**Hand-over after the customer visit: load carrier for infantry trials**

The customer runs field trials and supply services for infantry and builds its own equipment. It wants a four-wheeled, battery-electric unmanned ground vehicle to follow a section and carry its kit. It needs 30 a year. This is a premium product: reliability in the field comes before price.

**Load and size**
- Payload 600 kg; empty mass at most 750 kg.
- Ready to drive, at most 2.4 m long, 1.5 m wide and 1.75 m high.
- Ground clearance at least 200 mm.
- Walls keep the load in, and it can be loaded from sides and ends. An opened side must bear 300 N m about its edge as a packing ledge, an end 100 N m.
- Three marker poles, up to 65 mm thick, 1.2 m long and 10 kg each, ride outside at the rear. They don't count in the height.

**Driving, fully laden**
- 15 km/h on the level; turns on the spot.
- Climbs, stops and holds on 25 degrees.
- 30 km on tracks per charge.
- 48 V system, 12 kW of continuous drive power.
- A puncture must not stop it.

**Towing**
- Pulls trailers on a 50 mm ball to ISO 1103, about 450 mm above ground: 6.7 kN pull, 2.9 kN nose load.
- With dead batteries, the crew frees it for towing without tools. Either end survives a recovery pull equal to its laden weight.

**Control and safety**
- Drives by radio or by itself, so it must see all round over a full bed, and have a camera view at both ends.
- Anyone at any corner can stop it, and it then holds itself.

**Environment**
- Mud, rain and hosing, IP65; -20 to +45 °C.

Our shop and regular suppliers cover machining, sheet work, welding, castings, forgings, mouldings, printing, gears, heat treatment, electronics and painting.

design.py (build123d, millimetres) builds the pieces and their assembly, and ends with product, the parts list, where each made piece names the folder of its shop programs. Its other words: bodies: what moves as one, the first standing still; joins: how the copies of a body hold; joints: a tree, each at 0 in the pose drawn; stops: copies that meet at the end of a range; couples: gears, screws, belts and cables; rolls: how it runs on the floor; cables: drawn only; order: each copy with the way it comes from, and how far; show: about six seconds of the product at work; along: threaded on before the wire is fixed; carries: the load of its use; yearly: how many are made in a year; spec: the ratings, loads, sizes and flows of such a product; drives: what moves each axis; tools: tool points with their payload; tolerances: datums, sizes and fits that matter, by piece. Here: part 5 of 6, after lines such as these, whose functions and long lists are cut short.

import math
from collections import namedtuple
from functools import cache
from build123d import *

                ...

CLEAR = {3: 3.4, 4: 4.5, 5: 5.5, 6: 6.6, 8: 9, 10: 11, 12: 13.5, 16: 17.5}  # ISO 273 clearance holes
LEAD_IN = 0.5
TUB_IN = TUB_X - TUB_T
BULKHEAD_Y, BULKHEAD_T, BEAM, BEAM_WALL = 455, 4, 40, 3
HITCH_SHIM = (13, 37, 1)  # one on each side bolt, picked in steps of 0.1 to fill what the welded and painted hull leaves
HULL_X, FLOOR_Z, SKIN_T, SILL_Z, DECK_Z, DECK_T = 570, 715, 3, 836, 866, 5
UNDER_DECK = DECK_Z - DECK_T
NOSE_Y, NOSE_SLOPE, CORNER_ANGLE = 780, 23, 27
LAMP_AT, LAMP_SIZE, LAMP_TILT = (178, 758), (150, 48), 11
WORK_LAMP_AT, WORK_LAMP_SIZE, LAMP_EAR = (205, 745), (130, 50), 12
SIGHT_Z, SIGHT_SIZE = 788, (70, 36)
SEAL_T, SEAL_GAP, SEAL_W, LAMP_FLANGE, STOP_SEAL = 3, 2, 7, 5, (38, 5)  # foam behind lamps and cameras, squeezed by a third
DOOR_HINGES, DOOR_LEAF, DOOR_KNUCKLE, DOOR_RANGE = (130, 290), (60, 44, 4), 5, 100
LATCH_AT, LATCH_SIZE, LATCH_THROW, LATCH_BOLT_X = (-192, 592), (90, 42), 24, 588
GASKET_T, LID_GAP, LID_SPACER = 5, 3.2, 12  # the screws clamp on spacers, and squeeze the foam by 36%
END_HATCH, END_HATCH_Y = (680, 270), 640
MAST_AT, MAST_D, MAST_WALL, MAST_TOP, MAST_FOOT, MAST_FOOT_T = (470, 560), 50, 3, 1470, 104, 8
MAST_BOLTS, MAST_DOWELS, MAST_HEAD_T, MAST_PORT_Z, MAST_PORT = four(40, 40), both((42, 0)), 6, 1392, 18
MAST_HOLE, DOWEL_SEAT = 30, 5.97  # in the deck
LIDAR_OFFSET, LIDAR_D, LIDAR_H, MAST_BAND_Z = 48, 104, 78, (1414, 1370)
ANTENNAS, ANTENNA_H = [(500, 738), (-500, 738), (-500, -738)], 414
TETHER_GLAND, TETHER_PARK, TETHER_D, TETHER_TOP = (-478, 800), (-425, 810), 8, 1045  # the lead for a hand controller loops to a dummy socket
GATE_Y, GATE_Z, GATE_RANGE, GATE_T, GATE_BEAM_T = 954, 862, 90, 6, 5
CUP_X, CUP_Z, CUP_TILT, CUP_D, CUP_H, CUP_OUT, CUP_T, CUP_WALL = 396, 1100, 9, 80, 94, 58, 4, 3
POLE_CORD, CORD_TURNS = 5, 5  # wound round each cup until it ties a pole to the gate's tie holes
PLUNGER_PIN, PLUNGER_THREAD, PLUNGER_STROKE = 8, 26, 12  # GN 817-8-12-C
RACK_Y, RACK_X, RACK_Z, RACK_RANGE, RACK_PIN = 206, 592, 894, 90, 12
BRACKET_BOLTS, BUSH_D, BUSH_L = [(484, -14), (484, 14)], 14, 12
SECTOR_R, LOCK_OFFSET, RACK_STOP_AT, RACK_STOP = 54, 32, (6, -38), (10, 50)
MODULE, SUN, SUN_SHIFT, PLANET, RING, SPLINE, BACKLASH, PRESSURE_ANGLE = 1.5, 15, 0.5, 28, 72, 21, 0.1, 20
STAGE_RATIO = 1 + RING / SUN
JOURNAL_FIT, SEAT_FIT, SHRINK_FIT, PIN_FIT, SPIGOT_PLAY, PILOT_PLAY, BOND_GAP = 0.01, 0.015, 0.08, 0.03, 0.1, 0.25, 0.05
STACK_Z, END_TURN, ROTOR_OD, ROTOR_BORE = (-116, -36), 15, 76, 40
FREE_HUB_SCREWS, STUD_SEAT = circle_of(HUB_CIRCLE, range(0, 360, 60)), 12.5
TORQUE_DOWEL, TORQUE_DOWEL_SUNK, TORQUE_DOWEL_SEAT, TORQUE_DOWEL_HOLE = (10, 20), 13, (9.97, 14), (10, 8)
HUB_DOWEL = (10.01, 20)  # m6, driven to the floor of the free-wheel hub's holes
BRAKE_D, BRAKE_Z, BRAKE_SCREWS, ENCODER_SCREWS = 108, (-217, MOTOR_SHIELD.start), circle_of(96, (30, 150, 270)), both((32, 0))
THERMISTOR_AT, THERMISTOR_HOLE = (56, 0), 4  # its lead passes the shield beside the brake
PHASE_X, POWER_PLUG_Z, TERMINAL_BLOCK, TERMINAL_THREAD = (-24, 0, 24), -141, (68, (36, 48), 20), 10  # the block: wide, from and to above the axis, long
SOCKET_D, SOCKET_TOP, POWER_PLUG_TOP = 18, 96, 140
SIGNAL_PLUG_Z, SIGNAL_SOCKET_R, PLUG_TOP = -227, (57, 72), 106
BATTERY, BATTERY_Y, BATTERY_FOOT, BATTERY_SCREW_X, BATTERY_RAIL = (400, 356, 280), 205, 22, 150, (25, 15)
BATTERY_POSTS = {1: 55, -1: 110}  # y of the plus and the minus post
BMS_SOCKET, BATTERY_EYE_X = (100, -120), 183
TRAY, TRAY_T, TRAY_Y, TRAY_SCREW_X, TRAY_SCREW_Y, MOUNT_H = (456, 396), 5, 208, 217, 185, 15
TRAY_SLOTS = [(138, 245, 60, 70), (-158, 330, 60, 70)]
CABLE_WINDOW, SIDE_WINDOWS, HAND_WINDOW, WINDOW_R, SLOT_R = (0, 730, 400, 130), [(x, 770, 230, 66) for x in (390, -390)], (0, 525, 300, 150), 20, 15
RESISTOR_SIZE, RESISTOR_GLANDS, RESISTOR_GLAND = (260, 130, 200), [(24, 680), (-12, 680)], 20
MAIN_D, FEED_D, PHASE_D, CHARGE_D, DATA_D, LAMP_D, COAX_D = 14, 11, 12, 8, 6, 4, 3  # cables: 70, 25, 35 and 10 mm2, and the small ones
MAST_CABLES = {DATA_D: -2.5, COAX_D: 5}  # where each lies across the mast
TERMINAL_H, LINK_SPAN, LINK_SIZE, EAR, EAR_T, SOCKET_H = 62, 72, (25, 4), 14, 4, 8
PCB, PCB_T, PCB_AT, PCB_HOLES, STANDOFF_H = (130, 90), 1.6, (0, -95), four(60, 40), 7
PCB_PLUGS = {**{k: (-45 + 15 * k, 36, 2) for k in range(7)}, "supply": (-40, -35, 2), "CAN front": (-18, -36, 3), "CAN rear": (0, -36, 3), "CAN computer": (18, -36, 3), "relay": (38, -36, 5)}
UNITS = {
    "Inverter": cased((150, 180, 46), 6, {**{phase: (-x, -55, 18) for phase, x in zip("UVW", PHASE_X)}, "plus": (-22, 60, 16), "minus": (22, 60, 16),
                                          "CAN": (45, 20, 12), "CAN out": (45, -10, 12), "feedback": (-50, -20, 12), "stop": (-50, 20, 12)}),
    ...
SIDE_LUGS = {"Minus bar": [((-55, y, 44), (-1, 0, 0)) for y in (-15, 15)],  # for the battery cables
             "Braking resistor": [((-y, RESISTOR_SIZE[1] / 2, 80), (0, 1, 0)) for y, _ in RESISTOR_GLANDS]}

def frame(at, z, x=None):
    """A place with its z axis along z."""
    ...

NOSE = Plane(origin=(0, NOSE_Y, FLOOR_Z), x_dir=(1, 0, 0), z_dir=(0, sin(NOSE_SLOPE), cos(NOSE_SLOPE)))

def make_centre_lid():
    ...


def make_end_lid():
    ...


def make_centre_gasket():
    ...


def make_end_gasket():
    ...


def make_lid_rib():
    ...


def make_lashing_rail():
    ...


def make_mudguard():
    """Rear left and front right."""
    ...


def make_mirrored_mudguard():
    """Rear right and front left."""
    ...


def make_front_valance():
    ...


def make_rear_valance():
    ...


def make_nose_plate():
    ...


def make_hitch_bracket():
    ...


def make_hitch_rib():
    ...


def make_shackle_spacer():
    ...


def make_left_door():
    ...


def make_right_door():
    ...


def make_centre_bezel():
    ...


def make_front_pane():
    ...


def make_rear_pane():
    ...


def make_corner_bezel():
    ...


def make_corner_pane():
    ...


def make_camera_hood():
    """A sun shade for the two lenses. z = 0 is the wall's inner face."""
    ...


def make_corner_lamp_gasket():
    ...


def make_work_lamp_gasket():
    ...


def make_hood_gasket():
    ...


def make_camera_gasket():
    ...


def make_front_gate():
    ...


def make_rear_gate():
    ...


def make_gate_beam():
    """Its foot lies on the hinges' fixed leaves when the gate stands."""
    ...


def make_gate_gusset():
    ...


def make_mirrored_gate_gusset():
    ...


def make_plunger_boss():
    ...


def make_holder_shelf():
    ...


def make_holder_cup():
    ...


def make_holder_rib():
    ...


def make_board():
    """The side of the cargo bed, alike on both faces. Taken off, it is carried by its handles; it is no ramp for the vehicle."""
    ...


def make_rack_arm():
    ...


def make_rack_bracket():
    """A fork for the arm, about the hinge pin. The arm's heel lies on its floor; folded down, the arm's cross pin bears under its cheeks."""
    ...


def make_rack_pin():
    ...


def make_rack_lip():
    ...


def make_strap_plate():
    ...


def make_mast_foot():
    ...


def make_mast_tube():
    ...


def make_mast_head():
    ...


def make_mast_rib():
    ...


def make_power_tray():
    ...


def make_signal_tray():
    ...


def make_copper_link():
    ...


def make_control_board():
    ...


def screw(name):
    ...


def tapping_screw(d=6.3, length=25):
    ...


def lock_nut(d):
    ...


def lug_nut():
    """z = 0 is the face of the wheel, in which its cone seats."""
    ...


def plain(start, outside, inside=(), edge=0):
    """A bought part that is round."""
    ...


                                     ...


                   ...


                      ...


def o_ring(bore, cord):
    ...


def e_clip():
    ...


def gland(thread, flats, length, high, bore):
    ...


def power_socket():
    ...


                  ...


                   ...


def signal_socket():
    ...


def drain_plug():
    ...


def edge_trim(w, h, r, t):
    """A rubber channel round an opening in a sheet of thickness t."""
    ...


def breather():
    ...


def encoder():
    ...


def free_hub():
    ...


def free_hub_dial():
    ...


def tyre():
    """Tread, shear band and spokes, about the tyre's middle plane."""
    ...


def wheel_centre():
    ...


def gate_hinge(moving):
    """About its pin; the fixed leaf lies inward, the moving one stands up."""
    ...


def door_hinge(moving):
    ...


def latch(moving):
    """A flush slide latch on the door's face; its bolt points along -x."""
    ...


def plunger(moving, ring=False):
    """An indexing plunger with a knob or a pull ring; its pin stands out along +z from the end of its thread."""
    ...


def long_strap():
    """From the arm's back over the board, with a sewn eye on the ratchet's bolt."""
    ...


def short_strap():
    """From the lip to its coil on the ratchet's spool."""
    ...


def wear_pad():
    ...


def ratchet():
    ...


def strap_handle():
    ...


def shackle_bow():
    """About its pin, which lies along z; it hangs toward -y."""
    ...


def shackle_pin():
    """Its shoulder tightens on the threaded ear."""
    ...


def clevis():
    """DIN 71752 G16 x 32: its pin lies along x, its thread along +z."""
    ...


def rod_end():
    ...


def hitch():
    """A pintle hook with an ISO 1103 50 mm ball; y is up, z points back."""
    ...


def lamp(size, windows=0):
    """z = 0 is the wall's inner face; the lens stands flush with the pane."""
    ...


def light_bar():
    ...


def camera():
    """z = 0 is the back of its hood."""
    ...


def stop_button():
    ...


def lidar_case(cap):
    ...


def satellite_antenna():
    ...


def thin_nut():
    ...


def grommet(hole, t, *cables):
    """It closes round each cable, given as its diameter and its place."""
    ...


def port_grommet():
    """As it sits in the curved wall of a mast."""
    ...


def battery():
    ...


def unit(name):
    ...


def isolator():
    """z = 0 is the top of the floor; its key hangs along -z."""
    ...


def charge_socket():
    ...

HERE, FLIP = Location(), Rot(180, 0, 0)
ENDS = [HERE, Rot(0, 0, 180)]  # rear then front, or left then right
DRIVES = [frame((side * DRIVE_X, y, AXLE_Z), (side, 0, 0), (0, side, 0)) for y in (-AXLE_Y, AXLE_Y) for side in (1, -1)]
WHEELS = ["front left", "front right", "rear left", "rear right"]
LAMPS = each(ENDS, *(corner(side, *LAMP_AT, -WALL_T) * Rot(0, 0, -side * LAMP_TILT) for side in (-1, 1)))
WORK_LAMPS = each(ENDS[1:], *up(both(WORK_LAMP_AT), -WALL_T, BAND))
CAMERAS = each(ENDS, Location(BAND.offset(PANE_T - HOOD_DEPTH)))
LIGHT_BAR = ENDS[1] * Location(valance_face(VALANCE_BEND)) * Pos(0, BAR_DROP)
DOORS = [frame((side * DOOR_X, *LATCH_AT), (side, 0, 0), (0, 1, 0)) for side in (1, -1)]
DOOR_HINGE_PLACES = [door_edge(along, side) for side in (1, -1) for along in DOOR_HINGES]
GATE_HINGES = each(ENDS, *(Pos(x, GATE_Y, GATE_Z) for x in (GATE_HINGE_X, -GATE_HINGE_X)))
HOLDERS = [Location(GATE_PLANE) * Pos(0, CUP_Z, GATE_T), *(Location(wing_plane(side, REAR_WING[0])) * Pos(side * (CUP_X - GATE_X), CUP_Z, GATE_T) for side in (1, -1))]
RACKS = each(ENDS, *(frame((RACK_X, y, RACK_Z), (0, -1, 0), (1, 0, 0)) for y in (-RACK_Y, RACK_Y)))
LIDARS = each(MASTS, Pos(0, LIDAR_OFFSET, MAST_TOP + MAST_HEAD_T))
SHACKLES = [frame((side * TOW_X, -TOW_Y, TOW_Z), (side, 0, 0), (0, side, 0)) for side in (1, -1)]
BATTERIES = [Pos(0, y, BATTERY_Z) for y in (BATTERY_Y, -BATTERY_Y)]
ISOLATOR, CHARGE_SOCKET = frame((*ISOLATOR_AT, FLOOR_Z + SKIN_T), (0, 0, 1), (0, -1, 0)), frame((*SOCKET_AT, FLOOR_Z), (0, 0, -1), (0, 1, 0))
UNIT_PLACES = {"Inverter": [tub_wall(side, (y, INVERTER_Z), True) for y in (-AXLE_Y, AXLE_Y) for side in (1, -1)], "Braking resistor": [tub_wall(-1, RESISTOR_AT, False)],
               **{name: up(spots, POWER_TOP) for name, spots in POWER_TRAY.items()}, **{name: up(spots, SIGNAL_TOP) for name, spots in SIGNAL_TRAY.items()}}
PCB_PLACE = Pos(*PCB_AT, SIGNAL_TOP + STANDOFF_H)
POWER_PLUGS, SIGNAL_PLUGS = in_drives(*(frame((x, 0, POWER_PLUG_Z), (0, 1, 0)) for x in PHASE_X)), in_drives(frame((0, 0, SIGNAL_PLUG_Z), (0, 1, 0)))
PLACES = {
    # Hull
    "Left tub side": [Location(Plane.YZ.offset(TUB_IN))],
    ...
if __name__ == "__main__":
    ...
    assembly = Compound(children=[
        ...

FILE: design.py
        *[at * encoder() for at in PLACES["Encoder"]],  # Encoder
        *[at * sleeve(10.05, 20, 9, LEAD_IN) for at in PLACES["Encoder magnet"]],  # Encoder magnet
        *[at * breather() for at in PLACES["Breather"]],  # Breather
        *[at * drain_plug() for at in PLACES["Drain plug"]],  # Drain plug
        *[at * power_socket() for at in PLACES["Power socket"]],  # Power socket
        *[at * power_plug() for at in PLACES["Power plug"]],  # Power plug
        *[at * signal_socket() for at in PLACES["Signal socket"]],  # Signal socket
        *[at * signal_plug() for at in PLACES["Signal plug"]],  # Signal plug
        *[at * gland(RESISTOR_GLAND, 24, 8, 26, FEED_D) for at in PLACES["Resistor gland"]],  # Resistor gland
        *[at * screw("ISO4762 M5x30") for at in PLACES["Housing screw"]],  # Housing screw
        *[at * screw("ISO4762 M5x30") for at in PLACES["Cover screw"]],  # Cover screw
        *[at * screw("ISO4762 M6x55") for at in PLACES["Brake screw"]],  # Brake screw
        *[at * screw("ISO4762 M4x10") for at in PLACES["Encoder screw"]],  # Encoder screw
        *[at * dowel(*TORQUE_DOWEL) for at in PLACES["Ring dowel"]],  # Ring dowel
        *[at * screw("ISO4762 M8x120") for at in PLACES["Ring bolt"]],  # Ring bolt
        *[at * screw("ISO4762 M12x35") for at in PLACES["Drive bolt"]],  # Drive bolt
        *[at * plain(-18, ((20, -12), (STUD_SEAT + SHRINK_FIT, 0), (12, 24)), edge=0.5) for at in PLACES["Wheel stud"]],  # Wheel stud
        *[at * lug_nut() for at in PLACES["Wheel nut"]],  # Wheel nut
        *[at * tyre() for at in PLACES["Tyre"]],  # Tyre
        *[at * wheel_centre() for at in PLACES["Wheel centre"]],  # Wheel centre
        *[at * free_hub() for at in PLACES["Free-wheel hub"]],  # Free-wheel hub
        *[at * free_hub_dial() for at in PLACES["Free-wheel dial"]],  # Free-wheel dial
        *[at * dowel(*HUB_DOWEL) for at in PLACES["Hub dowel"]],  # Hub dowel
        *[at * screw("ISO4762 M8x25") for at in PLACES["Hub screw"]],  # Hub screw
        *[at * battery() for at in PLACES["Battery"]],  # Battery
        *[at * screw("ISO4762 M8x20") for at in PLACES["Battery screw"]],  # Battery screw
        *[at * make_power_tray() for at in PLACES["Power tray"]],  # Power tray
        *[at * make_signal_tray() for at in PLACES["Signal tray"]],  # Signal tray
        *[at * make_copper_link() for at in PLACES["Copper link"]],  # Copper link
        *[at * make_control_board() for at in PLACES["Control board"]],  # Control board
        *[at * unit("Inverter") for at in PLACES["Inverter"]],  # Inverter
        *[at * unit("Main fuse") for at in PLACES["Main fuse"]],  # Main fuse
        *[at * unit("Contactor") for at in PLACES["Contactor"]],  # Contactor
        *[at * unit("Branch fuses") for at in PLACES["Branch fuses"]],  # Branch fuses
        *[at * unit("Minus bar") for at in PLACES["Minus bar"]],  # Minus bar
        *[at * unit("Precharge resistor") for at in PLACES["Precharge resistor"]],  # Precharge resistor
        *[at * unit("Converter 24 V") for at in PLACES["Converter 24 V"]],  # Converter 24 V
        *[at * unit("Converter 12 V") for at in PLACES["Converter 12 V"]],  # Converter 12 V
        *[at * unit("Computer") for at in PLACES["Computer"]],  # Computer
        *[at * unit("Radio") for at in PLACES["Radio"]],  # Radio
        *[at * unit("Safety relay") for at in PLACES["Safety relay"]],  # Safety relay
        *[at * unit("Inertial unit") for at in PLACES["Inertial unit"]],  # Inertial unit
        *[at * unit("Braking resistor") for at in PLACES["Braking resistor"]],  # Braking resistor
        *[at * isolator() for at in PLACES["Isolator"]],  # Isolator
        *[at * charge_socket() for at in PLACES["Charge socket"]],  # Charge socket
        *[at * screw("ISO4762 M6x16") for at in PLACES["Inverter screw"]],  # Inverter screw
        *[at * screw("ISO4762 M5x10") for at in PLACES["Power screw M5"]],  # Power screw M5
        *[at * screw("ISO4762 M4x10") for at in PLACES["Power screw M4"]],  # Power screw M4
        *[at * screw("ISO4762 M5x10") for at in PLACES["Signal screw M5"]],  # Signal screw M5
        *[at * screw("ISO4762 M4x10") for at in PLACES["Signal screw M4"]],  # Signal screw M4
        *[at * screw("ISO4762 M5x16") for at in PLACES["Resistor screw"]],  # Resistor screw
        *[at * screw("ISO4762 M5x12") for at in PLACES["Isolator screw"]],  # Isolator screw
        *[at * screw("ISO4762 M5x14") for at in PLACES["Socket screw"]],  # Socket screw
        *[at * screw("ISO4017 M8x16") for at in PLACES["Link screw"]],  # Link screw
        *[at * plain(-8, ((6, 0), (20, MOUNT_H)), ((0, MOUNT_H - 8), (6, MOUNT_H))) for at in PLACES["Tray mount"]],  # Tray mount
        *[at * screw("ISO4762 M6x12") for at in PLACES["Tray screw"]],  # Tray screw
        *[at * sleeve(3, 4.2, TRAY_T + STANDOFF_H) for at in PLACES["Standoff"]],  # Standoff
        *[at * screw("ISO7380 M3x6") for at in PLACES["Board screw"]],  # Board screw
        *[at * edge_trim(*CABLE_WINDOW[2:], WINDOW_R, BULKHEAD_T) for at in PLACES["Window trim"]],  # Window trim
        *[at * edge_trim(*HAND_WINDOW[2:], WINDOW_R, BULKHEAD_T) for at in PLACES["Hand window trim"]],  # Hand window trim
        *[at * edge_trim(*SIDE_WINDOWS[0][2:], WINDOW_R, BULKHEAD_T) for at in PLACES["Side window trim"]],  # Side window trim
        *[at * edge_trim(*TRAY_SLOTS[0][2:], SLOT_R, TRAY_T) for at in PLACES["Slot trim"]],  # Slot trim
        *[at * make_front_pane() for at in PLACES["Front pane"]],  # Front pane
        *[at * make_rear_pane() for at in PLACES["Rear pane"]],  # Rear pane
        *[at * make_corner_pane() for at in PLACES["Corner pane"]],  # Corner pane
        *[at * make_centre_bezel() for at in PLACES["Centre bezel"]],  # Centre bezel
        *[at * make_corner_bezel() for at in PLACES["Corner bezel"]],  # Corner bezel
        *[at * screw("ISO7380 M5x16") for at in PLACES["Bezel screw"]],  # Bezel screw
        *[at * make_camera_hood() for at in PLACES["Camera hood"]],  # Camera hood
        *[at * make_hood_gasket() for at in PLACES["Hood gasket"]],  # Hood gasket
        *[at * make_camera_gasket() for at in PLACES["Camera gasket"]],  # Camera gasket
        *[at * make_corner_lamp_gasket() for at in PLACES["Corner lamp gasket"]],  # Corner lamp gasket
        *[at * make_work_lamp_gasket() for at in PLACES["Work lamp gasket"]],  # Work lamp gasket
        *[at * o_ring(*STOP_SEAL) for at in PLACES["Stop seal"]],  # Stop seal
        *[at * camera() for at in PLACES["Camera"]],  # Camera
        *[at * screw("ISO4762 M5x40") for at in PLACES["Camera screw"]],  # Camera screw
        *[at * lamp(LAMP_SIZE) for at in PLACES["Corner lamp"]],  # Corner lamp
        *[at * lamp(WORK_LAMP_SIZE, 1) for at in PLACES["Work lamp"]],  # Work lamp
        *[at * screw("ISO4762 M4x12") for at in PLACES["Lamp screw"]],  # Lamp screw
        *[at * stop_button() for at in PLACES["Stop button"]],  # Stop button
        *[at * plain(-44, ((10, -36), (34, 0)), ((0, -14), (22, 0))) for at in PLACES["Stop contacts"]],  # Stop contacts
        *[at * light_bar() for at in PLACES["Light bar"]],  # Light bar
        *[at * grommet(10, SKIN_T, (LAMP_D, 0)) for at in PLACES["Grommet"]],  # Grommet
        *[at * screw("ISO7380 M5x10") for at in PLACES["Bar screw"]],  # Bar screw
        *[at * make_mudguard() for at in PLACES["Mudguard"]],  # Mudguard
        *[at * make_mirrored_mudguard() for at in PLACES["Mirrored mudguard"]],  # Mirrored mudguard
        *[at * make_front_valance() for at in PLACES["Front valance"]],  # Front valance
        *[at * make_rear_valance() for at in PLACES["Rear valance"]],  # Rear valance
        *[at * screw("ISO4762 M6x12") for at in PLACES["Guard screw"]],  # Guard screw
        *[at * make_nose_plate() for at in PLACES["Nose plate"]],  # Nose plate
        *[at * screw("ISO7380 M8x20") for at in PLACES["Nose bolt"]],  # Nose bolt
        *[at * sleeve(8, 14, 1) for at in PLACES["Nose seal"]],  # Nose seal
        *[at * lock_nut(8) for at in PLACES["Nose nut"]],  # Nose nut
        *[at * make_hitch_bracket() for at in PLACES["Hitch bracket"]],  # Hitch bracket
        *[at * make_hitch_rib() for at in PLACES["Hitch rib"]],  # Hitch rib
        *[at * hitch() for at in PLACES["Hitch"]],  # Hitch
        *[at * screw("ISO4017 M12x40") for at in PLACES["Hitch bolt"]],  # Hitch bolt
        *[at * lock_nut(12) for at in PLACES["Hitch nut"]],  # Hitch nut
        *[at * sleeve(*HITCH_SHIM) for at in PLACES["Bracket shim"]],  # Bracket shim
        *[at * screw("ISO4017 M12x35") for at in PLACES["Bracket bolt"]],  # Bracket bolt
        *[at * sleeve(12, 19, 1.5) for at in PLACES["Bracket seal"]],  # Bracket seal
        *[at * lock_nut(12) for at in PLACES["Bracket nut"]],  # Bracket nut
        *[at * shackle_bow() for at in PLACES["Shackle"]],  # Shackle
        *[at * shackle_pin() for at in PLACES["Shackle pin"]],  # Shackle pin
        *[at * make_shackle_spacer() for at in PLACES["Shackle spacer"]],  # Shackle spacer

        *[at * clevis() for at in PLACES["Clevis"]],  # Clevis
        *[at * rod_end() for at in PLACES["Rod end"]],  # Rod end
        *[at * screw("ISO4017 M16x55") for at in PLACES["Clevis bolt"]],  # Clevis bolt
        *[at * lock_nut(16) for at in PLACES["Clevis nut"]],  # Clevis nut
        *[at * make_left_door() for at in PLACES["Left door"]],  # Left door
        *[at * make_right_door() for at in PLACES["Right door"]],  # Right door
        *[at * door_hinge(False) for at in PLACES["Door hinge fixed"]],  # Door hinge fixed
        *[at * door_hinge(True) for at in PLACES["Door hinge leaf"]],  # Door hinge leaf
        *[at * clinch_nut(5) for at in PLACES["Door nut"]],  # Door nut
        *[at * screw("ISO7380 M5x10") for at in PLACES["Door screw"]],  # Door screw
        *[at * screw("ISO7380 M5x10") for at in PLACES["Box screw"]],  # Box screw
        *[at * latch(False) for at in PLACES["Latch"]],  # Latch
        *[at * latch(True) for at in PLACES["Latch bolt"]],  # Latch bolt
        *[at * plain(0, ((4, 12),)) for at in PLACES["Latch stud"]],  # Latch stud
        *[at * lock_nut(4) for at in PLACES["Latch nut"]],  # Latch nut
        *[at * make_centre_gasket() for at in PLACES["Centre gasket"]],  # Centre gasket
        *[at * make_end_gasket() for at in PLACES["End gasket"]],  # End gasket
        *[at * sleeve(CLEAR[6], LID_SPACER, LID_GAP) for at in PLACES["Lid spacer"]],  # Lid spacer
        *[at * make_centre_lid() for at in PLACES["Centre lid"]],  # Centre lid
        *[at * make_end_lid() for at in PLACES["End lid"]],  # End lid
        *[at * make_lid_rib() for at in PLACES["Lid rib"]],  # Lid rib
        *[at * screw("ISO7380 M6x20") for at in PLACES["Lid screw"]],  # Lid screw
        *[at * make_lashing_rail() for at in PLACES["Lashing rail"]],  # Lashing rail
        *[at * screw("ISO10642 M8x30") for at in PLACES["Rail screw"]],  # Rail screw
        *[at * plain(-22, ((16, 0), (30, 10), (22, 50), (19, ANTENNA_H - 3)), edge=0.8) for at in PLACES["Antenna"]],  # Antenna
        *[at * plain(ANTENNA_H - 22, ((22, ANTENNA_H),), ((19, ANTENNA_H - 3), (0, ANTENNA_H)), edge=0.6) for at in PLACES["Antenna cap"]],  # Antenna cap
        *[at * thin_nut() for at in PLACES["Antenna nut"]],  # Antenna nut
        *[at * gland(16, 19, 8, 25, TETHER_D) for at in PLACES["Tether gland"]],  # Tether gland
        *[at * plain(-8, ((16, 0), (21, 14), (14, 22)), edge=LEAD_IN) for at in PLACES["Tether plug"]],  # Tether plug
        *[at * make_mast_foot() for at in PLACES["Mast foot"]],  # Mast foot
        *[at * make_mast_tube() for at in PLACES["Mast tube"]],  # Mast tube
        *[at * make_mast_head() for at in PLACES["Mast head"]],  # Mast head
        *[at * make_mast_rib() for at in PLACES["Mast rib"]],  # Mast rib
        *[at * grommet(MAST_HOLE, DECK_T, *MAST_CABLES.items()) for at in PLACES["Deck grommet"]],  # Deck grommet
        *[at * port_grommet() for at in PLACES["Port grommet"]],  # Port grommet
        *[at * dowel(6, 12) for at in PLACES["Mast dowel"]],  # Mast dowel
        *[at * screw("ISO4762 M8x25") for at in PLACES["Mast screw"]],  # Mast screw
        *[at * sleeve(MAST_D, MAST_D + 6, 16) for at in PLACES["Mast band"]],  # Mast band
        *[at * lidar_case(False) for at in PLACES["Rear lidar"]],  # Rear lidar
        *[at * plain(18, ((LIDAR_D - 2, LIDAR_H - 22),)) for at in PLACES["Rear lidar window"]],  # Rear lidar window
        *[at * lidar_case(True) for at in PLACES["Rear lidar cap"]],  # Rear lidar cap
        *[at * lidar_case(False) for at in PLACES["Front lidar"]],  # Front lidar
        *[at * plain(18, ((LIDAR_D - 2, LIDAR_H - 22),)) for at in PLACES["Front lidar window"]],  # Front lidar window
        *[at * lidar_case(True) for at in PLACES["Front lidar cap"]],  # Front lidar cap
        *[at * satellite_antenna() for at in PLACES["Satellite antenna"]],  # Satellite antenna
        *[at * screw("ISO4762 M6x16") for at in PLACES["Lidar screw"]],  # Lidar screw
        *[at * make_rear_gate() for at in PLACES["Rear gate"]],  # Rear gate
        *[at * make_front_gate() for at in PLACES["Front gate"]],  # Front gate
        *[at * make_gate_beam() for at in PLACES["Gate beam"]],  # Gate beam
        *[at * make_gate_gusset() for at in PLACES["Gate gusset"]],  # Gate gusset
        *[at * make_mirrored_gate_gusset() for at in PLACES["Mirrored gate gusset"]],  # Mirrored gate gusset
        *[at * screw("ISO4017 M8x25") for at in PLACES["Gate bolt"]],  # Gate bolt
        *[at * lock_nut(8) for at in PLACES["Gate nut"]],  # Gate nut
        *[at * gate_hinge(False) for at in PLACES["Gate hinge fixed"]],  # Gate hinge fixed
        *[at * gate_hinge(True) for at in PLACES["Gate hinge leaf"]],  # Gate hinge leaf
        *[at * clinch_nut(6) for at in PLACES["Beam nut"]],  # Beam nut
        *[at * screw("ISO7380 M6x16") for at in PLACES["Leaf screw"]],  # Leaf screw
        *[at * screw("ISO10642 M6x16") for at in PLACES["Hinge screw"]],  # Hinge screw
        *[at * make_plunger_boss() for at in PLACES["Plunger boss"]],  # Plunger boss
        *[at * thin_nut() for at in PLACES["Jam nut"]],  # Jam nut
        *[at * plunger(False) for at in PLACES["Plunger"]],  # Plunger
        *[at * plunger(True) for at in PLACES["Plunger pin"]],  # Plunger pin
        *[at * screw("ISO4762 M8x16") for at in PLACES["Gate stop"]],  # Gate stop
        *[at * make_holder_shelf() for at in PLACES["Holder shelf"]],  # Holder shelf
        *[at * make_holder_rib() for at in PLACES["Holder rib"]],  # Holder rib
        *[at * make_holder_cup() for at in PLACES["Holder cup"]],  # Holder cup
        *[at * screw("ISO4017 M6x20") for at in PLACES["Holder bolt"]],  # Holder bolt
        *[at * lock_nut(6) for at in PLACES["Holder nut"]],  # Holder nut
        *[at * sleeve(CUP_D, CUP_D + 2 * POLE_CORD, CORD_TURNS * POLE_CORD) for at in PLACES["Pole cord"]],  # Pole cord
        *[at * make_rack_bracket() for at in PLACES["Rack bracket"]],  # Rack bracket
        *[at * make_rack_arm() for at in PLACES["Rack arm"]],  # Rack arm
        *[at * make_rack_pin() for at in PLACES["Rack pin"]],  # Rack pin
        *[at * dowel(*RACK_STOP) for at in PLACES["Rack stop"]],  # Rack stop
        *[at * make_rack_lip() for at in PLACES["Rack lip"]],  # Rack lip
        *[at * make_board() for at in PLACES["Board"]],  # Board
        *[at * sleeve(RACK_PIN + 0.03, BUSH_D, BUSH_L) for at in PLACES["Rack bush"]],  # Rack bush
        *[at * e_clip() for at in PLACES["Rack clip"]],  # Rack clip
        *[at * plunger(False) for at in PLACES["Rack plunger"]],  # Rack plunger
        *[at * plunger(True, ring=True) for at in PLACES["Rack plunger pin"]],  # Rack plunger pin
        *[at * screw("ISO4762 M8x25") for at in PLACES["Rack screw"]],  # Rack screw
        *[at * long_strap() for at in PLACES["Long strap"]],  # Long strap
        *[at * short_strap() for at in PLACES["Short strap"]],  # Short strap
        *[at * wear_pad() for at in PLACES["Wear pad"]],  # Wear pad
        *[at * ratchet() for at in PLACES["Ratchet"]],  # Ratchet
        *[at * make_strap_plate() for at in PLACES["Strap plate"]],  # Strap plate
        *[at * screw("ISO7380 M6x25") for at in PLACES["Lip screw"]],  # Lip screw
        *[at * screw("ISO7380 M6x20") for at in PLACES["Strap screw"]],  # Strap screw
        *[at * strap_handle() for at in PLACES["Handle"]],  # Handle
        *[at * tapping_screw() for at in PLACES["Handle screw"]],  # Handle screw
    ])


# ---------------------------------------------------------------- harness

CABLE_BEND, PLUG_H = 3.4, 7  # bend radius in diameters; height of a plug on the control board
RED, DARK, ORANGE, GREY, GREEN, YELLOW = (f"{colour} rubber" for colour in ("red", "black", "orange", "grey", "green", "yellow"))


def xyz(v): return [round(c, 4) + 0 for c in v]
def axis_of(at, way=(0, 0, 1)): return (at * Pos(way)).position - at.position
def within(at, *spots): return [(at * Pos(spot)).position for spot in spots]
def behind(at, depth, x=0, y=0): return at * Pos(x, y, -depth) * FLIP
def socket(name, key, k=0): return UNIT_PLACES[name][k] * Pos(*UNITS[name].sockets[key][:2], UNITS[name].size[2] + SOCKET_H)
def lug(name, k=0): return UNIT_PLACES[name][0] * frame(*SIDE_LUGS[name][k]) * Pos(0, 0, SOCKET_H)
def plug(key): return PCB_PLACE * Pos(*PCB_PLUGS[key][:2], PCB_T + PLUG_H)


def cable(d, finish, *corners):
    """Straight runs from corner to corner, with a bend at each."""
    corners = [Vector(a) for a, b in zip(corners, [*corners[1:], None]) if b is None or (Vector(a) - Vector(b)).length > 0.01]
    ways = [(b - a).normalized() for a, b in zip(corners, corners[1:])]
    points = [(corners[0], ways[0])]
    for at, a, b in zip(corners[1:], ways, ways[1:]):
        if (reach := CABLE_BEND * d * tan(a.get_angle(b) / 2)) > 0.01:
            points += [(at - a * reach, a), (at + b * reach, b)]
    return {"d": d, "finish": finish, "through": [["hull", xyz(at), xyz(way)] for at, way in [*points, (corners[-1], ways[-1])]]}


def riser(end, d, level):
    """From a socket, or on from the corners that lead away from one, to the height of the cable's run."""
    corners = end if isinstance(end, list) else within(end, (0, 0, 0), (0, 0, CABLE_BEND * d + 3))
    last, upright = corners[-1], abs((corners[-1] - corners[-2]).normalized().Z) > 0.99
    if upright or abs(level - last.Z) > 2 * CABLE_BEND * d:
        return [*corners[:-1 if upright else None], Vector(last.X, last.Y, level)]
    return corners


def run(d, finish, start, end, level, row=None, lane=None):
    """Lengthwise to y = row, across to x = lane, lengthwise again, and across to its end."""
    a, b = riser(start, d, level), riser(end, d, level)
    row, lane = a[-1].Y if row is None else row, b[-1].X if lane is None else lane
    between = [Vector(x, y, level) for x, y in ((a[-1].X, row), (lane, row), (lane, b[-1].Y)) if all(math.hypot(x - p.X, y - p.Y) > 0.01 for p in (a[-1], b[-1]))]
    return cable(d, finish, *a, *between, *reversed(b))


def down_mast(k, coax):
    """From a lidar, or from the satellite antenna on it, through the port and down the mast's tube."""
    x, rim, port = MAST_CABLES[COAX_D if coax else DATA_D], LIDAR_D / 2 + 5, MAST_PORT_Z - MAST_TOP - MAST_HEAD_T
    start = [(x, math.sqrt(24 ** 2 - x ** 2), LIDAR_H + 3), (x, rim, LIDAR_H + 3)] if coax else [(x, rim, 3.5)]
    return within(LIDARS[k], *start, (x, rim, -20), (x, -8, port), (x, -LIDAR_OFFSET, port), (x, -LIDAR_OFFSET, port - 100))


def from_resistor(k):
    mouth, at = lug("Braking resistor", k).position, RESISTOR_GLANDS[k]
    return [mouth, Vector(mouth.X, *at), Vector(55 - TUB_IN, *at)]


def from_tether():
    """From its parked plug over the loop, and down through the gland."""
    (x0, y0), (x1, y1) = TETHER_PARK, TETHER_GLAND
    return [Vector(spot) for spot in ((x0, y0, DECK_Z + 22), (x0, y0, DECK_Z + 40), (x0 + 45, y0, DECK_Z + 85), (x0 + 45, y0, TETHER_TOP - 35), (x0 + 10, y0, TETHER_TOP),
                                      (x1 + 35, y1, TETHER_TOP), (x1, y1, TETHER_TOP - 45), (x1, y1, UNDER_DECK - 20))]


def from_light_bar():
    grommet = PLACES["Grommet"][0]
    return [*within(LIGHT_BAR, (0, 0, -24 - SOCKET_H), (0, 0, -60)), *within(grommet, (0, 0, -35), (0, 0, 20)), within(grommet, (0, 0, 20))[0] + Vector(0, 0, 10)]


def battery_cable(k, side, end):
    """Under the power tray and up through its slot."""
    y, x, low = BATTERY_POSTS[side], TRAY_SLOTS[side < 0][0], BATTERY[2] + 17
    post, mouth = within(BATTERIES[k], (side * (30 + SOCKET_H), y, low))[0], end.position
    return cable(MAIN_D, RED if side > 0 else DARK, post, (x, post.Y, post.Z), (x, mouth.Y, post.Z), (x, mouth.Y, mouth.Z), mouth)


def drive_cables(k):
    """Each phase to its plug, and the green cable of encoder, brake and thermistor to its own; then the leads inside the drive."""
    feedback, behind_brake = socket("Inverter", "feedback", k).position, BRAKE_Z[0] - 12
    phases = [(socket("Inverter", phase, k).position, *within(DRIVES[k], (x, POWER_PLUG_TOP, POWER_PLUG_Z))) for phase, x in zip("UVW", PHASE_X)]
    signal, over = within(DRIVES[k], (0, PLUG_TOP, SIGNAL_PLUG_Z), (0, PLUG_TOP + 34, SIGNAL_PLUG_Z))
    return [*(cable(PHASE_D, ORANGE, start, (end.X, end.Y, start.Z), end) for start, end in phases),
            cable(DATA_D, GREEN, feedback, (over.X, feedback.Y, feedback.Z), over, signal),
            cable(DATA_D, GREEN, *within(SIGNAL_PLUGS[k], (0, 0, SIGNAL_SOCKET_R[0]), (0, 0, 25))),
            cable(COAX_D, DARK, *within(DRIVES[k], (-17.7, -17.7, behind_brake), (-31, -31, behind_brake), (-31, -31, BRAKE_Z[0]))),
            cable(COAX_D, DARK, *within(DRIVES[k], (25, 0, behind_brake), (*THERMISTOR_AT, behind_brake), (*THERMISTOR_AT, STACK_Z[0] - END_TURN)))]


def bms_socket(k): return BATTERIES[k] * Pos(*BMS_SOCKET, BATTERY[2] + SOCKET_H)


def main_cable():
    start, end = ISOLATOR_LUGS[2].position, socket("Main fuse", "battery").position
    return cable(MAIN_D, RED, start, (end.X, start.Y, start.Z), (end.X, end.Y, start.Z), end)


ISOLATOR_LUGS = [ISOLATOR * Pos(x, -30 - SOCKET_H, 22) for x in (-30, 0, 30)]
LAMP_PLUGS = [behind(at, 24 + SOCKET_H) for at in (*LAMPS, *WORK_LAMPS)]
STOP_PLUGS = [behind(at, 44) for at in PLACES["Stop contacts"]]
CABLES = [
    # Packs, isolator, main fuse and minus bar
    *(battery_cable(k, 1, ISOLATOR_LUGS[k]) for k in (0, 1)), *(battery_cable(k, -1, lug("Minus bar", k)) for k in (0, 1)),
    main_cable(),
    *(lead for k in range(4) for lead in drive_cables(k)),
    # Inverter feeds
    run(FEED_D, RED, socket("Branch fuses", 1), socket("Inverter", "plus", 0), 730, row=100, lane=60),
    run(FEED_D, DARK, socket("Minus bar", 1), socket("Inverter", "minus", 0), 755),
    run(FEED_D, RED, socket("Branch fuses", 0), socket("Inverter", "plus", 1), 767, lane=-60),
    run(FEED_D, DARK, socket("Minus bar", 0), socket("Inverter", "minus", 1), 785, lane=0),
    run(FEED_D, RED, socket("Branch fuses", 3), socket("Inverter", "plus", 2), 745, row=370),
    run(FEED_D, DARK, socket("Minus bar", 3), socket("Inverter", "minus", 2), 730),
    run(FEED_D, RED, socket("Branch fuses", 2), socket("Inverter", "plus", 3), 730, row=330, lane=0),
    run(FEED_D, DARK, socket("Minus bar", 2), socket("Inverter", "minus", 3), 730, row=425),
    # Charging, chopper, precharge and converters
    run(CHARGE_D, RED, socket("Main fuse", "charge"), behind(CHARGE_SOCKET, 30, 9), 775, row=135),
    run(CHARGE_D, DARK, socket("Minus bar", "charge"), behind(CHARGE_SOCKET, 30, -9), 775, lane=-9),
    run(FEED_D, RED, socket("Branch fuses", "chopper"), from_resistor(0), 770),
    run(FEED_D, DARK, socket("Minus bar", "chopper"), from_resistor(1), 785),
    run(LAMP_D, RED, socket("Precharge resistor", "a"), socket("Contactor", "sense", 0), 705, lane=-98),
    run(LAMP_D, RED, socket("Precharge resistor", "b"), socket("Contactor", "sense", 1), 710, lane=-98),
    run(LAMP_D, RED, socket("Main fuse", "24 V"), socket("Converter 24 V", "plus"), 710, lane=10),
    run(LAMP_D, DARK, socket("Minus bar", "24 V"), socket("Converter 24 V", "minus"), 715, row=280, lane=-20),
    run(LAMP_D, RED, socket("Main fuse", "12 V"), socket("Converter 12 V", "plus"), 705, row=160),
    run(LAMP_D, DARK, socket("Minus bar", "12 V"), socket("Converter 12 V", "minus"), 705, lane=-57),
    # Two-core supplies
    run(DATA_D, GREY, socket("Converter 24 V", "board"), plug("supply"), 740, row=130),
    run(DATA_D, GREY, socket("Converter 24 V", "relay"), socket("Safety relay", "supply"), 755, lane=-90),
    run(DATA_D, GREY, socket("Converter 12 V", "computer"), socket("Computer", "supply"), 745),
    run(DATA_D, GREY, socket("Converter 12 V", "radio"), socket("Radio", "supply"), 705, row=50),
    # CAN
    run(DATA_D, GREEN, plug("CAN front"), socket("Inverter", "CAN", 1), 735, lane=-100),
    run(DATA_D, GREEN, socket("Inverter", "CAN out", 1), socket("Inverter", "CAN", 0), 580),
    run(DATA_D, GREEN, plug("CAN rear"), socket("Inverter", "CAN", 2), 680, row=-85),
    run(DATA_D, GREEN, socket("Inverter", "CAN out", 2), socket("Inverter", "CAN", 3), 580),
    run(DATA_D, GREEN, bms_socket(1), socket("Inverter", "CAN out", 0), 590, lane=100),
    run(DATA_D, GREEN, bms_socket(0), socket("Inverter", "CAN out", 3), 590, lane=-100),
    run(DATA_D, GREEN, plug("CAN computer"), socket("Computer", "CAN"), 745, lane=-40),
    # Stop circuit
    run(LAMP_D, YELLOW, socket("Safety relay", 3), STOP_PLUGS[0], 745),
    run(LAMP_D, YELLOW, socket("Safety relay", 2), STOP_PLUGS[1], 740, lane=-130),
    run(LAMP_D, YELLOW, socket("Safety relay", 0), STOP_PLUGS[2], 765, lane=-168),
    run(LAMP_D, YELLOW, socket("Safety relay", 1), STOP_PLUGS[3], 745),
    run(LAMP_D, YELLOW, socket("Safety relay", "radio"), socket("Radio", "stop"), 795),
    run(LAMP_D, YELLOW, socket("Safety relay", "board"), plug("relay"), 795, row=-95),
    run(LAMP_D, YELLOW, socket("Safety relay", "coil 1"), socket("Contactor", "coil", 0), 735),
    run(LAMP_D, YELLOW, socket("Safety relay", "coil 2"), socket("Contactor", "coil", 1), 735, lane=-100),
    run(DATA_D, YELLOW, socket("Safety relay", "drive 0"), socket("Inverter", "stop", 0), 776, lane=-20),
    run(DATA_D, YELLOW, socket("Safety relay", "drive 1"), socket("Inverter", "stop", 1), 742, row=-270, lane=-75),
    run(DATA_D, YELLOW, socket("Safety relay", "drive 2"), socket("Inverter", "stop", 2), 774, row=400),
    run(DATA_D, YELLOW, socket("Safety relay", "drive 3"), socket("Inverter", "stop", 3), 754, row=400, lane=-75),
    # Lamps
    run(LAMP_D, DARK, plug(2), LAMP_PLUGS[0], 780, lane=-190),
    run(LAMP_D, DARK, plug(4), LAMP_PLUGS[1], 765, lane=15),
    run(LAMP_D, DARK, plug(6), LAMP_PLUGS[2], 725, lane=45),
    run(LAMP_D, DARK, plug(0), LAMP_PLUGS[3], 725, lane=-120),
    run(LAMP_D, DARK, plug(5), LAMP_PLUGS[4], 740, lane=130),
    run(LAMP_D, DARK, plug(1), LAMP_PLUGS[5], 725, row=-190, lane=-100),
    run(LAMP_D, DARK, plug(3), from_light_bar(), 745, row=-120, lane=50),
    # Sensors and antennas
    run(DATA_D, DARK, socket("Computer", "rear lidar"), down_mast(0, False), 745, lane=-109),
    run(DATA_D, GREY, socket("Computer", "rear camera"), behind(CAMERAS[0], 38 + SOCKET_H, 0, SIGHT_Z - 12), 755),
    run(COAX_D, DARK, socket("Inertial unit", 0), down_mast(0, True), 720, lane=160),
    run(DATA_D, DARK, socket("Computer", "front lidar"), down_mast(1, False), 765),
    run(DATA_D, GREY, socket("Computer", "front camera"), behind(CAMERAS[1], 38 + SOCKET_H, 0, SIGHT_Z - 12), 750, lane=-157),
    run(COAX_D, DARK, socket("Inertial unit", 1), down_mast(1, True), 750),
    run(DATA_D, GREY, socket("Computer", "IMU"), socket("Inertial unit", "data"), 740, row=-280),
    run(DATA_D, GREY, socket("Computer", "radio"), socket("Radio", "data"), 755, lane=-13),
    run(TETHER_D, DARK, socket("Computer", "service"), from_tether(), 785, lane=11),
    run(COAX_D, DARK, socket("Radio", 2), behind(PLACES["Antenna"][0], 22), 725, lane=190),
    run(COAX_D, DARK, socket("Radio", 1), behind(PLACES["Antenna"][1], 22), 760, lane=-370),
    run(COAX_D, DARK, socket("Radio", 0), behind(PLACES["Antenna"][2], 22), 755),
]

# ---------------------------------------------------------------- the product

ALL = (0, 1)
END_NAMES, SIDE_NAMES = ("rear", "front"), ("left", "right")


def numbers(name, part):
    """The k-th of n equal shares of a piece's copies."""
    return [i for i in range(len(PLACES[name])) if i * part[1] // len(PLACES[name]) == part[0]]


def one(name, k=0): return f"{name}-{k + 1}"
def copies(*names, part=ALL): return [one(name, i) for name in names for i in numbers(name, part)]


def joined(how, name, *hosts):
    """Each copy of a piece to its share of the hosts' copies."""
    a, b = copies(name), copies(*hosts)
    n = max(len(a), len(b))
    return [[a[i * len(a) // n], b[i * len(b) // n], how] for i in range(n)]


def joint(name, kind, base, at, way=(0, 0, 1), **more):
    return {"name": name, "type": kind, "on": base, "moves": name, "at": xyz(at.position), "axis": xyz(axis_of(at, way)), **more}


BODIES, JOINTS, COUPLES, STOPS = {"hull": []}, [], [], []


def add_body(members, spec):
    BODIES[spec["name"]] = members
    JOINTS.append(spec)


# Each wheel: rotor and first sun, first carrier and second sun, second carrier and hub. The ring gear stands still.
for k, (name, at) in enumerate(zip(WHEELS, DRIVES)):
    drive, forward = (k, 4), (0, 0, axis_of(at).X)
    wheel, carrier, rotor = f"{name} wheel", f"{name} carrier", f"{name} rotor"
    add_body(copies("Hub", "Tyre", "Wheel centre", "Wheel stud", "Wheel nut", "Wheel bearing cup", "Hub seal", "Free-wheel hub", "Free-wheel dial", "Hub dowel", "Hub screw", "Half shaft",
                    "Second carrier", "Second cheek", "Second pin", "Post dowel", "Post screw", "Carrier bearing inner", part=drive), joint(wheel, "hinge", "hull", at, forward))
    add_body(copies("First carrier", "First cheek", "First pin", "Second sun", "Cheek bearing inner", part=drive), joint(carrier, "hinge", "hull", at, forward))
    add_body(copies("Rotor shaft", "Rotor", "Motor bearing inner", "Tail bearing inner", "Brake key", "Brake disc", "Encoder magnet", part=drive), joint(rotor, "hinge", "hull", at, forward))
    for stage, holder, sun_body, sun in (("Second", wheel, carrier, "Second sun"), ("First", carrier, rotor, "Rotor shaft")):
        gears = numbers(f"{stage} planet", drive)
        COUPLES.append({"follows": sun_body, "drive": holder, "ratio": STAGE_RATIO, "between": [one(sun, k), one(f"{stage} planet", gears[0])], "planet": True})
        for i in gears:
            body = f"{name} {stage.lower()} planet {i % 3 + 1}"
            add_body([one(f"{stage} planet", i), one(f"{stage} needle cage", i)], joint(body, "hinge", holder, PLACES[f"{stage} planet"][i], forward))
            COUPLES.append({"follows": body, "drive": holder, "ratio": -RING / PLANET, "between": [one(f"{stage} planet", i), one("Ring gear", k)], "planet": True})


def add_plungers(panel, base, case, first):
    """Two plungers lock a gate or rack, upright and flat. Gives the joint values that free it."""
    names = []
    for i in (first, first + 1):
        names.append(f"{panel} plunger {i - first + 1}")
        add_body([one(f"{case} pin", i)], joint(names[-1], "slide", base, PLACES[case][i], (0, 0, -1), range=[0, PLUNGER_STROKE], holds_by=[one(case, i), one(f"{case} pin", i)]))
    return dict.fromkeys(names, PLUNGER_STROKE)


FREED = {}
for k in (0, 1):
    half, gate, rack, door = (k, 2), f"{END_NAMES[k]} gate", f"{SIDE_NAMES[k]} rack", f"{SIDE_NAMES[k]} door"
    members = [one(gate.capitalize()), one("Plunger", 2 * k), one("Plunger", 2 * k + 1), one("Jam nut", 2 * k), one("Jam nut", 2 * k + 1),
               *copies("Plunger boss", "Gate beam", "Gate gusset", "Mirrored gate gusset", "Gate bolt", "Gate nut", "Gate hinge leaf", "Beam nut", "Leaf screw", part=half)]
    if k == 0:
        members += copies("Holder shelf", "Holder rib", "Holder cup", "Holder bolt", "Holder nut", "Pole cord")
    add_body(members, spec := joint(gate, "hinge", "hull", GATE_HINGES[2 * k], (-1, 0, 0), range=[0, GATE_RANGE], holds_by=[one("Plunger pin", 2 * k), one("Index plate", 2 * k)]))
    FREED[gate] = spec["after"] = add_plungers(gate, gate, "Plunger", 2 * k)
    STOPS += [{"joint": gate, "at": 0, "between": [one("Gate beam", k), one("Gate hinge fixed", 2 * k)]},
              {"joint": gate, "at": GATE_RANGE, "between": [one("Gate gusset", k), one("Gate stop", 2 * k + 1)]}]

    FREED[rack] = add_plungers(rack, "hull", "Rack plunger", 2 * k)
    add_body(copies("Rack arm", "Rack bush", "Rack stop", "Rack lip", "Board", "Long strap", "Short strap", "Wear pad", "Ratchet", "Strap plate", "Lip screw", "Strap screw",
                    "Handle", "Handle screw", part=half),
             joint(rack, "hinge", "hull", RACKS[2 * k], (0, 0, -1), range=[0, RACK_RANGE], after=FREED[rack], holds_by=[one("Rack plunger pin", 2 * k), one("Rack arm", 2 * k)]))
    STOPS += [{"joint": rack, "at": end, "between": [one(name, 2 * k), one("Rack bracket", 2 * k)]} for end, name in ((0, "Rack arm"), (RACK_RANGE, "Rack stop"))]

    add_body([one(door.capitalize()), *copies("Door hinge leaf", "Door nut", "Door screw", "Latch", "Latch stud", "Latch nut", part=half)],
             joint(door, "hinge", "hull", DOOR_HINGE_PLACES[2 * k] * Pos(DOOR_KNUCKLE, DOOR_KNUCKLE), range=[0, DOOR_RANGE], after={f"{door} latch": LATCH_THROW},
                   holds_by=[one("Latch bolt", k), one(f"{SIDE_NAMES[k].capitalize()} side box")]))
    add_body([one("Latch bolt", k)], joint(f"{door} latch", "slide", door, DOORS[k], (1, 0, 0), range=[0, LATCH_THROW], holds_by=[one("Latch", k), one("Latch bolt", k)]))
    add_body(copies("Shackle", "Shackle pin", "Shackle spacer", part=half), joint(f"{SIDE_NAMES[k]} shackle", "hinge", "hull", SHACKLES[k], slack=True))

TUB_SIDES, END_WALLS = copies("Left tub side", "Right tub side"), ("Blank end wall", "End wall")
JOINS = [
    # MIG fillet welds, 5356 wire on aluminium. Every seam of the hull is welded shut and leak-tested; the list has those that carry load
    *([strut, side, "weld"] for strut in copies("Axle strut") for side in TUB_SIDES), *joined("weld", "Tow rib", "Belly"),
    *([rib, one("Axle strut", k // 2 * 2), "weld"] for k, rib in enumerate(copies("Tow rib"))), *joined("weld", "Index plate", *END_WALLS),
    *(join for host in ("Sponson floor", "Name plate", "Deck") for join in joined("weld", "Rack web", host)), *joined("weld", "Hitch rib", "Hitch bracket"),
    *([boss, one(("Gate gusset", "Mirrored gate gusset")[k % 2], k // 2), "weld"] for k, boss in enumerate(copies("Plunger boss"))),
    *joined("weld", "Belly", "Left tub side", "Right tub side"), *joined("weld", "Battery rail", "Belly"), *joined("weld", "Tow lug", "Belly"),
    *([ring, TUB_SIDES[k % 2], "weld"] for k, ring in enumerate(copies("Drive ring"))), *joined("weld", "Tray ledge", "Left tub side", "Right tub side"),
    *joined("weld", "Sponson floor", "Left tub side", "Right tub side", "Belly"), *joined("weld", "Bulkhead", "Belly"), *joined("weld", "Bulkhead", "Sponson floor"),
    *([bulkhead, side, "weld"] for bulkhead in copies("Bulkhead") for side in TUB_SIDES),
    *joined("weld", "Left side box", "Left tub side", "Sponson floor"), *joined("weld", "Right side box", "Right tub side", "Sponson floor"),
    *joined("weld", "Name plate", "Sill"), *joined("weld", "Sill", "Sponson floor"), *joined("weld", "Sponson floor", *END_WALLS), *joined("weld", "Deck beam", "Bulkhead"),
    *joined("weld", "Deck", "Sill", *END_WALLS, "Deck beam", "End beam", "Index plate"), *joined("weld", "Rib seat", "Deck beam"), *joined("weld", "Lid rib", "Centre lid"),
    *joined("weld", "Mast tube", "Mast foot"), *joined("weld", "Mast tube", "Mast head"), *joined("weld", "Mast rib", "Mast tube"), *joined("weld", "Mast rib", "Mast head"),
    *joined("weld", "Holder rib", "Holder shelf"), *joined("weld", "Holder cup", "Holder shelf"),
    # Self-clinching fasteners are pressed in until the sheet flows into their undercut, which isn't drawn
    *joined("press", "Sill nut", "Sill"), *joined("press", "Socket nut", "Sponson floor"), *joined("press", "Resistor nut", "Right tub side"),
    *joined("press", "Deck nut M6", "Deck"), *joined("press", "Deck nut M8", "Deck"), *joined("press", "Floor nut", "Sponson floor"), *joined("press", "Beam nut", "Gate beam"),
    *([nut, TUB_SIDES[k // 4 % 2], "press"] for k, nut in enumerate(copies("Inverter nut"))), *joined("press", "Box nut", "Left side box", "Right side box"),
    *joined("press", "Door nut", "Left door", "Right door"), *joined("press", "Latch stud", "Left door", "Right door"),
    *joined("press", "Standoff", "Signal tray"),
    # Each phase plug grips in its socket's contact; the latch isn't drawn
    *joined("press", "Power plug", "Power socket"),
    # Press fits
    *joined("press", "Mast dowel", "Deck"), *joined("press", "Rack bush", "Rack arm"), *joined("press", "Rack stop", "Rack arm"),
    *(join for name, host in (("Rotor", "Rotor shaft"), ("Brake key", "Rotor shaft"), ("Motor seal", "Drive flange"),
                              ("Motor bearing inner", "Rotor shaft"), ("Motor bearing outer", "Drive flange"), ("Tail bearing inner", "Rotor shaft"),
                              ("Cheek bearing inner", "First cheek"), ("Carrier bearing inner", "Second carrier"),
                              ("First pin", "First cheek"), ("First pin", "First carrier"), ("Second pin", "Second cheek"), ("Second pin", "Second carrier"), ("Post dowel", "Second carrier"),
                              ("Wheel bearing cup", "Hub"), ("Hub seal", "Hub"), ("Wheel stud", "Hub"), ("Hub dowel", "Free-wheel hub"), ("Ring dowel", "Drive flange")) for join in joined("press", name, host)),
    # Retaining compound, and self-adhesive parts
    *joined("glue", "Stator", "Motor housing"), *joined("glue", "Cheek bearing outer", "Drive flange"), *joined("glue", "Carrier bearing outer", "Spindle"),
    *joined("glue", "Encoder magnet", "Rotor shaft"),
    *joined("glue", "Satellite antenna", "Rear lidar cap", "Front lidar cap"), *joined("tie", "Mast band", "Mast tube"), *joined("tie", "Pole cord", "Holder cup"), *joined("press", "Antenna cap", "Antenna"),
    # The long strap's eye is sewn round the ratchet's bolt, and the short strap is wound on its spool
    *joined("sew", "Long strap", "Ratchet"), *joined("tie", "Short strap", "Ratchet"), *joined("sew", "Wear pad", "Long strap"),
]

# ---------------------------------------------------------------- order of assembly

UP, DOWN, X, Y = (0, 0, 1), (0, 0, -1), (1, 0, 0), (0, 1, 0)


def fit(*names, part=ALL, way=UP, travel=60):
    """Each copy comes in along an axis of its own; copies that come the same way share a step. Several names are the parts of one unit."""
    steps = {}
    for name in names:
        for i in numbers(name, part):
            steps.setdefault(tuple(xyz(axis_of(PLACES[name][i], way))), []).append(one(name, i))
    return [{"put": batch, "from": list(direction), "travel": travel} for direction, batch in steps.items()]


def put(*members, way=UP, travel=60): return [{"put": list(members), "from": xyz(way), "travel": travel}]
def bring(members, *path): return [{"put": members, "path": [xyz(move) for move in path if Vector(move).length > 0.01]}]
def first(name, k=0): return [{"put": [one(name, k)]}]


def group(name, *steps, way=UP, travel=60):
    """Built on the bench, and then put in."""
    return [{"group": name, "steps": [step for some in steps for step in some]}, *put(f"@{name}", way=way, travel=travel)]


def by_hatch(*names, way=UP, travel=30, lift=0, ramp=0):
    """Lowered through the nearer end hatch, carried across, slid down so much of the nose floor, and pushed home."""
    steps = []
    for name in names:
        for i, at in enumerate(PLACES[name]):
            off = axis_of(at, way) * travel
            x, y, _ = at.position + off
            slide = Vector(0, -math.copysign(ramp, y), ramp * tan(NOSE_SLOPE + 0.5))
            steps += bring([one(name, i)], off, (0, 0, lift), slide, (max(-100, min(x, 100)) - x, math.copysign(END_HATCH_Y, y) - y - slide.Y, 0), (0, 0, 450))
    return steps


def past_seats(member, end, lift):
    """Lowered through the centre hatch clear of the rib seats, shifted toward its end, and set down."""
    return bring([member], (0, 0, lift), axis_of(ENDS[end], Y) * -25, (0, 0, 330))


def wheel_drive(k):
    name, drive, out = WHEELS[k], (k, 4), axis_of(DRIVES[k])

    def outer(*names, part=drive, travel=140): return fit(*names, part=part, travel=travel)
    def inner(*names, travel=140): return fit(*names, part=drive, way=DOWN, travel=travel)
    def rings(bearing): return f"{bearing} bearing inner", f"{bearing} bearing outer"

    return group(
        f"{name} drive", first("Drive flange", k), outer("Ring dowel"), outer("Motor seal"),
        group(f"{name} rotor", first("Rotor shaft", k), inner("Rotor", travel=200), inner(*rings("Tail")), outer(*rings("Motor")), way=-out, travel=70),
        group(f"{name} stator", first("Motor housing", k), outer("Stator", travel=160), way=-out, travel=225),
        outer("Housing screw"), inner("Wave spring"), inner("Motor shield"), fit("Brake key", part=drive, way=Y), inner("Brake", "Brake disc"), outer("Brake screw"),
        inner("Encoder", "Encoder magnet"), outer("Encoder screw"),
        group(f"{name} cover", first("Brake cover", k), outer("Signal socket", travel=30), way=-out, travel=140), outer("Cover screw"), outer("Ring gear"),
        group(f"{name} first stage", first("First cheek", k), inner(*rings("Cheek")), *map(outer, ("First pin", "First needle cage", "First planet", "First carrier", "Second sun")), way=out, travel=120),
        group(f"{name} second stage", first("Second carrier", k), *map(inner, ("Post dowel", "Second pin", "Second needle cage", "Second planet", "Second cheek")), outer("Post screw"),
              outer(*rings("Carrier")), way=out, travel=120),
        outer("Spindle"), outer("Ring bolt"), outer("Breather", "Drain plug", travel=30), inner("Hull seal", travel=250), way=out, travel=260) + [
        *outer("Drive bolt", travel=350),
        *group(f"{name} hub", first("Hub", k), inner("Wheel stud"), fit("Wheel bearing cone", "Wheel bearing cup", part=(2 * k, 8), way=DOWN), inner("Hub seal"), way=out, travel=200),
        *fit("Wheel bearing cone", "Wheel bearing cup", part=(2 * k + 1, 8), way=DOWN, travel=140), *outer("Thrust washer"), *outer("Tab washer"), *outer("Bearing locknut"),
        *outer("Half shaft", travel=250),
        *group(f"{name} free-wheel hub", [{"put": copies("Free-wheel hub", "Free-wheel dial", part=drive)}], inner("Hub dowel"), way=out, travel=140), *outer("Hub screw")]

def hull_side(k):
    side, half = SIDE_NAMES[k].capitalize(), (k, 2)
    nuts = [nut for i, nut in enumerate(copies("Inverter nut")) if i // 4 % 2 == k]
    out = axis_of(ENDS[k], X)
    return group(f"{side} tub wall", first(f"{side} tub side"), put(*nuts, way=out), fit("Resistor nut") if k else [], put(*copies("Drive ring")[k::2], way=out), put(one("Tray ledge", k), way=-out), way=out)


def holder(k):
    third, out = (k, 3), axis_of(HOLDERS[k])
    return [*group(f"holder {k + 1}", first("Holder shelf", k), fit("Holder rib", part=third, way=(0, -1, 0)), fit("Holder cup", part=third), way=out),
            *bring(copies("Holder bolt", part=third), out * 21, axis_of(HOLDERS[k], X) * 90, out * 150), *fit("Holder nut", part=third)]


def end_gate(k):
    half, out = (k, 2), axis_of(ENDS[k], Y)
    holders = for_each(len(HOLDERS), holder) if k == 0 else []
    gussets = [step for i, name in enumerate(("Gate gusset", "Mirrored gate gusset"), 2 * k)
               for step in group(f"gusset {i + 1}", first(name, k), fit("Plunger boss", part=(i, 4)), way=out)]
    return group(f"{END_NAMES[k]} gate", first("Gate beam", k), fit("Beam nut", part=half), put(one(f"{END_NAMES[k].capitalize()} gate"), way=out),
                 gussets, fit("Gate bolt", part=half), fit("Gate nut", part=half),
                 holders, way=UP, travel=120)


def side_rack(k):
    half, out = (k, 2), axis_of(ENDS[k], X)
    steps = []
    for i in (2 * k, 2 * k + 1):
        steps += group(f"rack arm {i + 1}", first("Rack arm", i), fit("Rack bush", part=(i, 4)), fit("Rack stop", part=(i, 4)), way=out, travel=120)
    return [*steps, *fit("Rack pin", part=half, way=DOWN, travel=70), *fit("Rack clip", part=half, way=(-1, 0, 0)),
            *group(f"{SIDE_NAMES[k]} board", first("Board", k), fit("Handle", part=half), fit("Handle screw", part=half), way=out),
            *fit("Rack lip", part=half), *fit("Ratchet", part=half, way=X), {"put": copies("Long strap", "Short strap", part=half), "in_place": "threaded"},
            *fit("Wear pad", part=half, way=Y), *several("Strap plate", "Lip screw", "Strap screw", part=half)]


def side_door(k):
    half, side = (k, 2), SIDE_NAMES[k].capitalize()
    return [*group(f"{side} door", first(f"{side} door"), fit("Door nut", part=half), fit("Latch stud", part=half, way=DOWN), fit("Latch", "Latch bolt", part=half, way=DOWN), fit("Latch nut", part=half))[:1],
            *bring([f"@{side} door"], (0, LATCH_THROW - 2, 0), axis_of(ENDS[k], X) * 60),
            *(step for i in (2 * k, 2 * k + 1) for step in fit("Door hinge fixed", "Door hinge leaf", part=(i, 4), way=(1, 1, 0))), *fit("Box screw", part=half), *fit("Door screw", part=half)]


def locking_plunger(k):
    case, i = ("Plunger", "Rack plunger")[k // 4], k % 4
    at, name = PLACES[case][i], f"plunger {k + 1}"
    over_deck = [axis_of(RACKS[i], X) * -80, (0, 0, 500)] if case == "Rack plunger" else []
    return [*group(name, [{"put": [one(case, i), one(f"{case} pin", i)]}], fit("Jam nut", part=(k, 8), way=DOWN))[:1], *bring([f"@{name}"], axis_of(at, DOWN) * 32, *over_deck)]


def several(*names, **how): return [step for name in names for step in fit(name, **how)]
def for_each(n, steps): return [step for k in range(n) for step in steps(k)]
def units(n, *names, **how): return for_each(n, lambda k: fit(*names, part=(k, n), **how))


ORDER = [
    # Weld the hull
    *first("Belly"), *put(*copies("Battery rail")), *fit("Tow lug", way=X), *for_each(2, hull_side), *put(*copies("Axle strut"), travel=340), *put(*copies("Tow rib"), travel=480),
    *group("floor", first("Sponson floor"), several("Floor nut", "Socket nut")), *put(*copies("Bulkhead"), travel=620), *put(*copies("Deck beam", "Rack web")), *fit("Rib seat"),
    *for_each(2, lambda k: group(f"{SIDE_NAMES[k]} box", first(f"{SIDE_NAMES[k].capitalize()} side box"), fit("Box nut", part=(k, 2)), way=DOWN, travel=100)),
    *for_each(2, lambda k: group(f"{SIDE_NAMES[k]} sill", first("Sill", k), fit("Name plate", part=(k, 2), way=DOWN), fit("Sill nut", part=(k, 2)),
                                 way=axis_of(ENDS[k], X))), *several(*END_WALLS, way=Y),
    *group("deck", first("Deck"), several("Deck nut M6", "Deck nut M8"), fit("End beam", way=DOWN), fit("Mast dowel")), *fit("Index plate", way=X),
    # End bands: panes and bezels slide up behind the index plates
    *(step for name in ("Rear pane", "Front pane", "Centre bezel") for i, at in enumerate(PLACES[name]) for step in bring([one(name, i)], axis_of(at), (0, 0, -230))),
    *for_each(4, lambda k: [*fit("Corner pane", part=(k, 4), way=(UP, DOWN)[k % 2]), *fit("Stop seal", part=(k, 4)), *fit("Corner bezel", part=(k, 4), way=(UP, DOWN)[k % 2])]),
    *several("Bezel screw", "Gate stop", "Stop button", "Sill screw", "Vent"), *by_hatch("Window trim", "Side window trim", way=DOWN, travel=60), *by_hatch("Hand window trim", way=DOWN, travel=60),
    *fit("Grommet", way=DOWN),
    *by_hatch("Hood gasket", "Camera hood", way=DOWN, travel=15, ramp=90), *by_hatch("Camera gasket", "Camera", way=DOWN, travel=18, lift=20),
    *by_hatch("Corner lamp gasket", "Work lamp gasket", "Corner lamp", "Work lamp", way=DOWN, travel=18, lift=10), *by_hatch("Camera screw", travel=42), *by_hatch("Lamp screw"),
    *by_hatch("Stop contacts", way=DOWN, travel=30, lift=-15), *several("Antenna", "Antenna cap", "Tether gland", "Tether plug"), *by_hatch("Antenna nut"),
    # Guards, towing gear and drives
    *fit("Nose plate", way=(0, -1, 0)), *several("Nose bolt", "Nose seal", "Nose nut"), *fit("Rear valance", way=DOWN),
    *group("front valance", first("Front valance"), fit("Light bar", way=DOWN), fit("Bar screw"), way=DOWN), *several("Mudguard", "Mirrored mudguard", way=DOWN),
    *for_each(2, lambda k: bring(copies("Guard screw", part=(k, 2)), axis_of(ENDS[k] * Location(NOSE), DOWN) * 60, (0, 0, -600))),
    *group("hitch", first("Hitch bracket"), fit("Hitch rib", way=(0, -1, 0)), several("Hitch", "Hitch bolt", "Hitch nut"), way=Y, travel=130),
    *for_each(2, lambda k: bring(copies("Bracket shim", part=(k, 2)), (0, -45, 0), axis_of(ENDS[k], X) * 400)),
    *several("Bracket bolt", "Bracket seal", "Bracket nut", "Clevis", "Clevis bolt", "Clevis nut", "Rod end"),
    *put(*copies("Shackle spacer"), way=DOWN, travel=120), *fit("Shackle", way=(0, -1, 0)), *fit("Shackle pin", travel=110), *for_each(4, wheel_drive), *several("Power socket", "Power plug", "Signal plug", "Resistor gland"),
    # Electrics
    *bring(copies("Isolator"), (0, 0, 60), (-250, 0, 0), (0, 0, 300)),
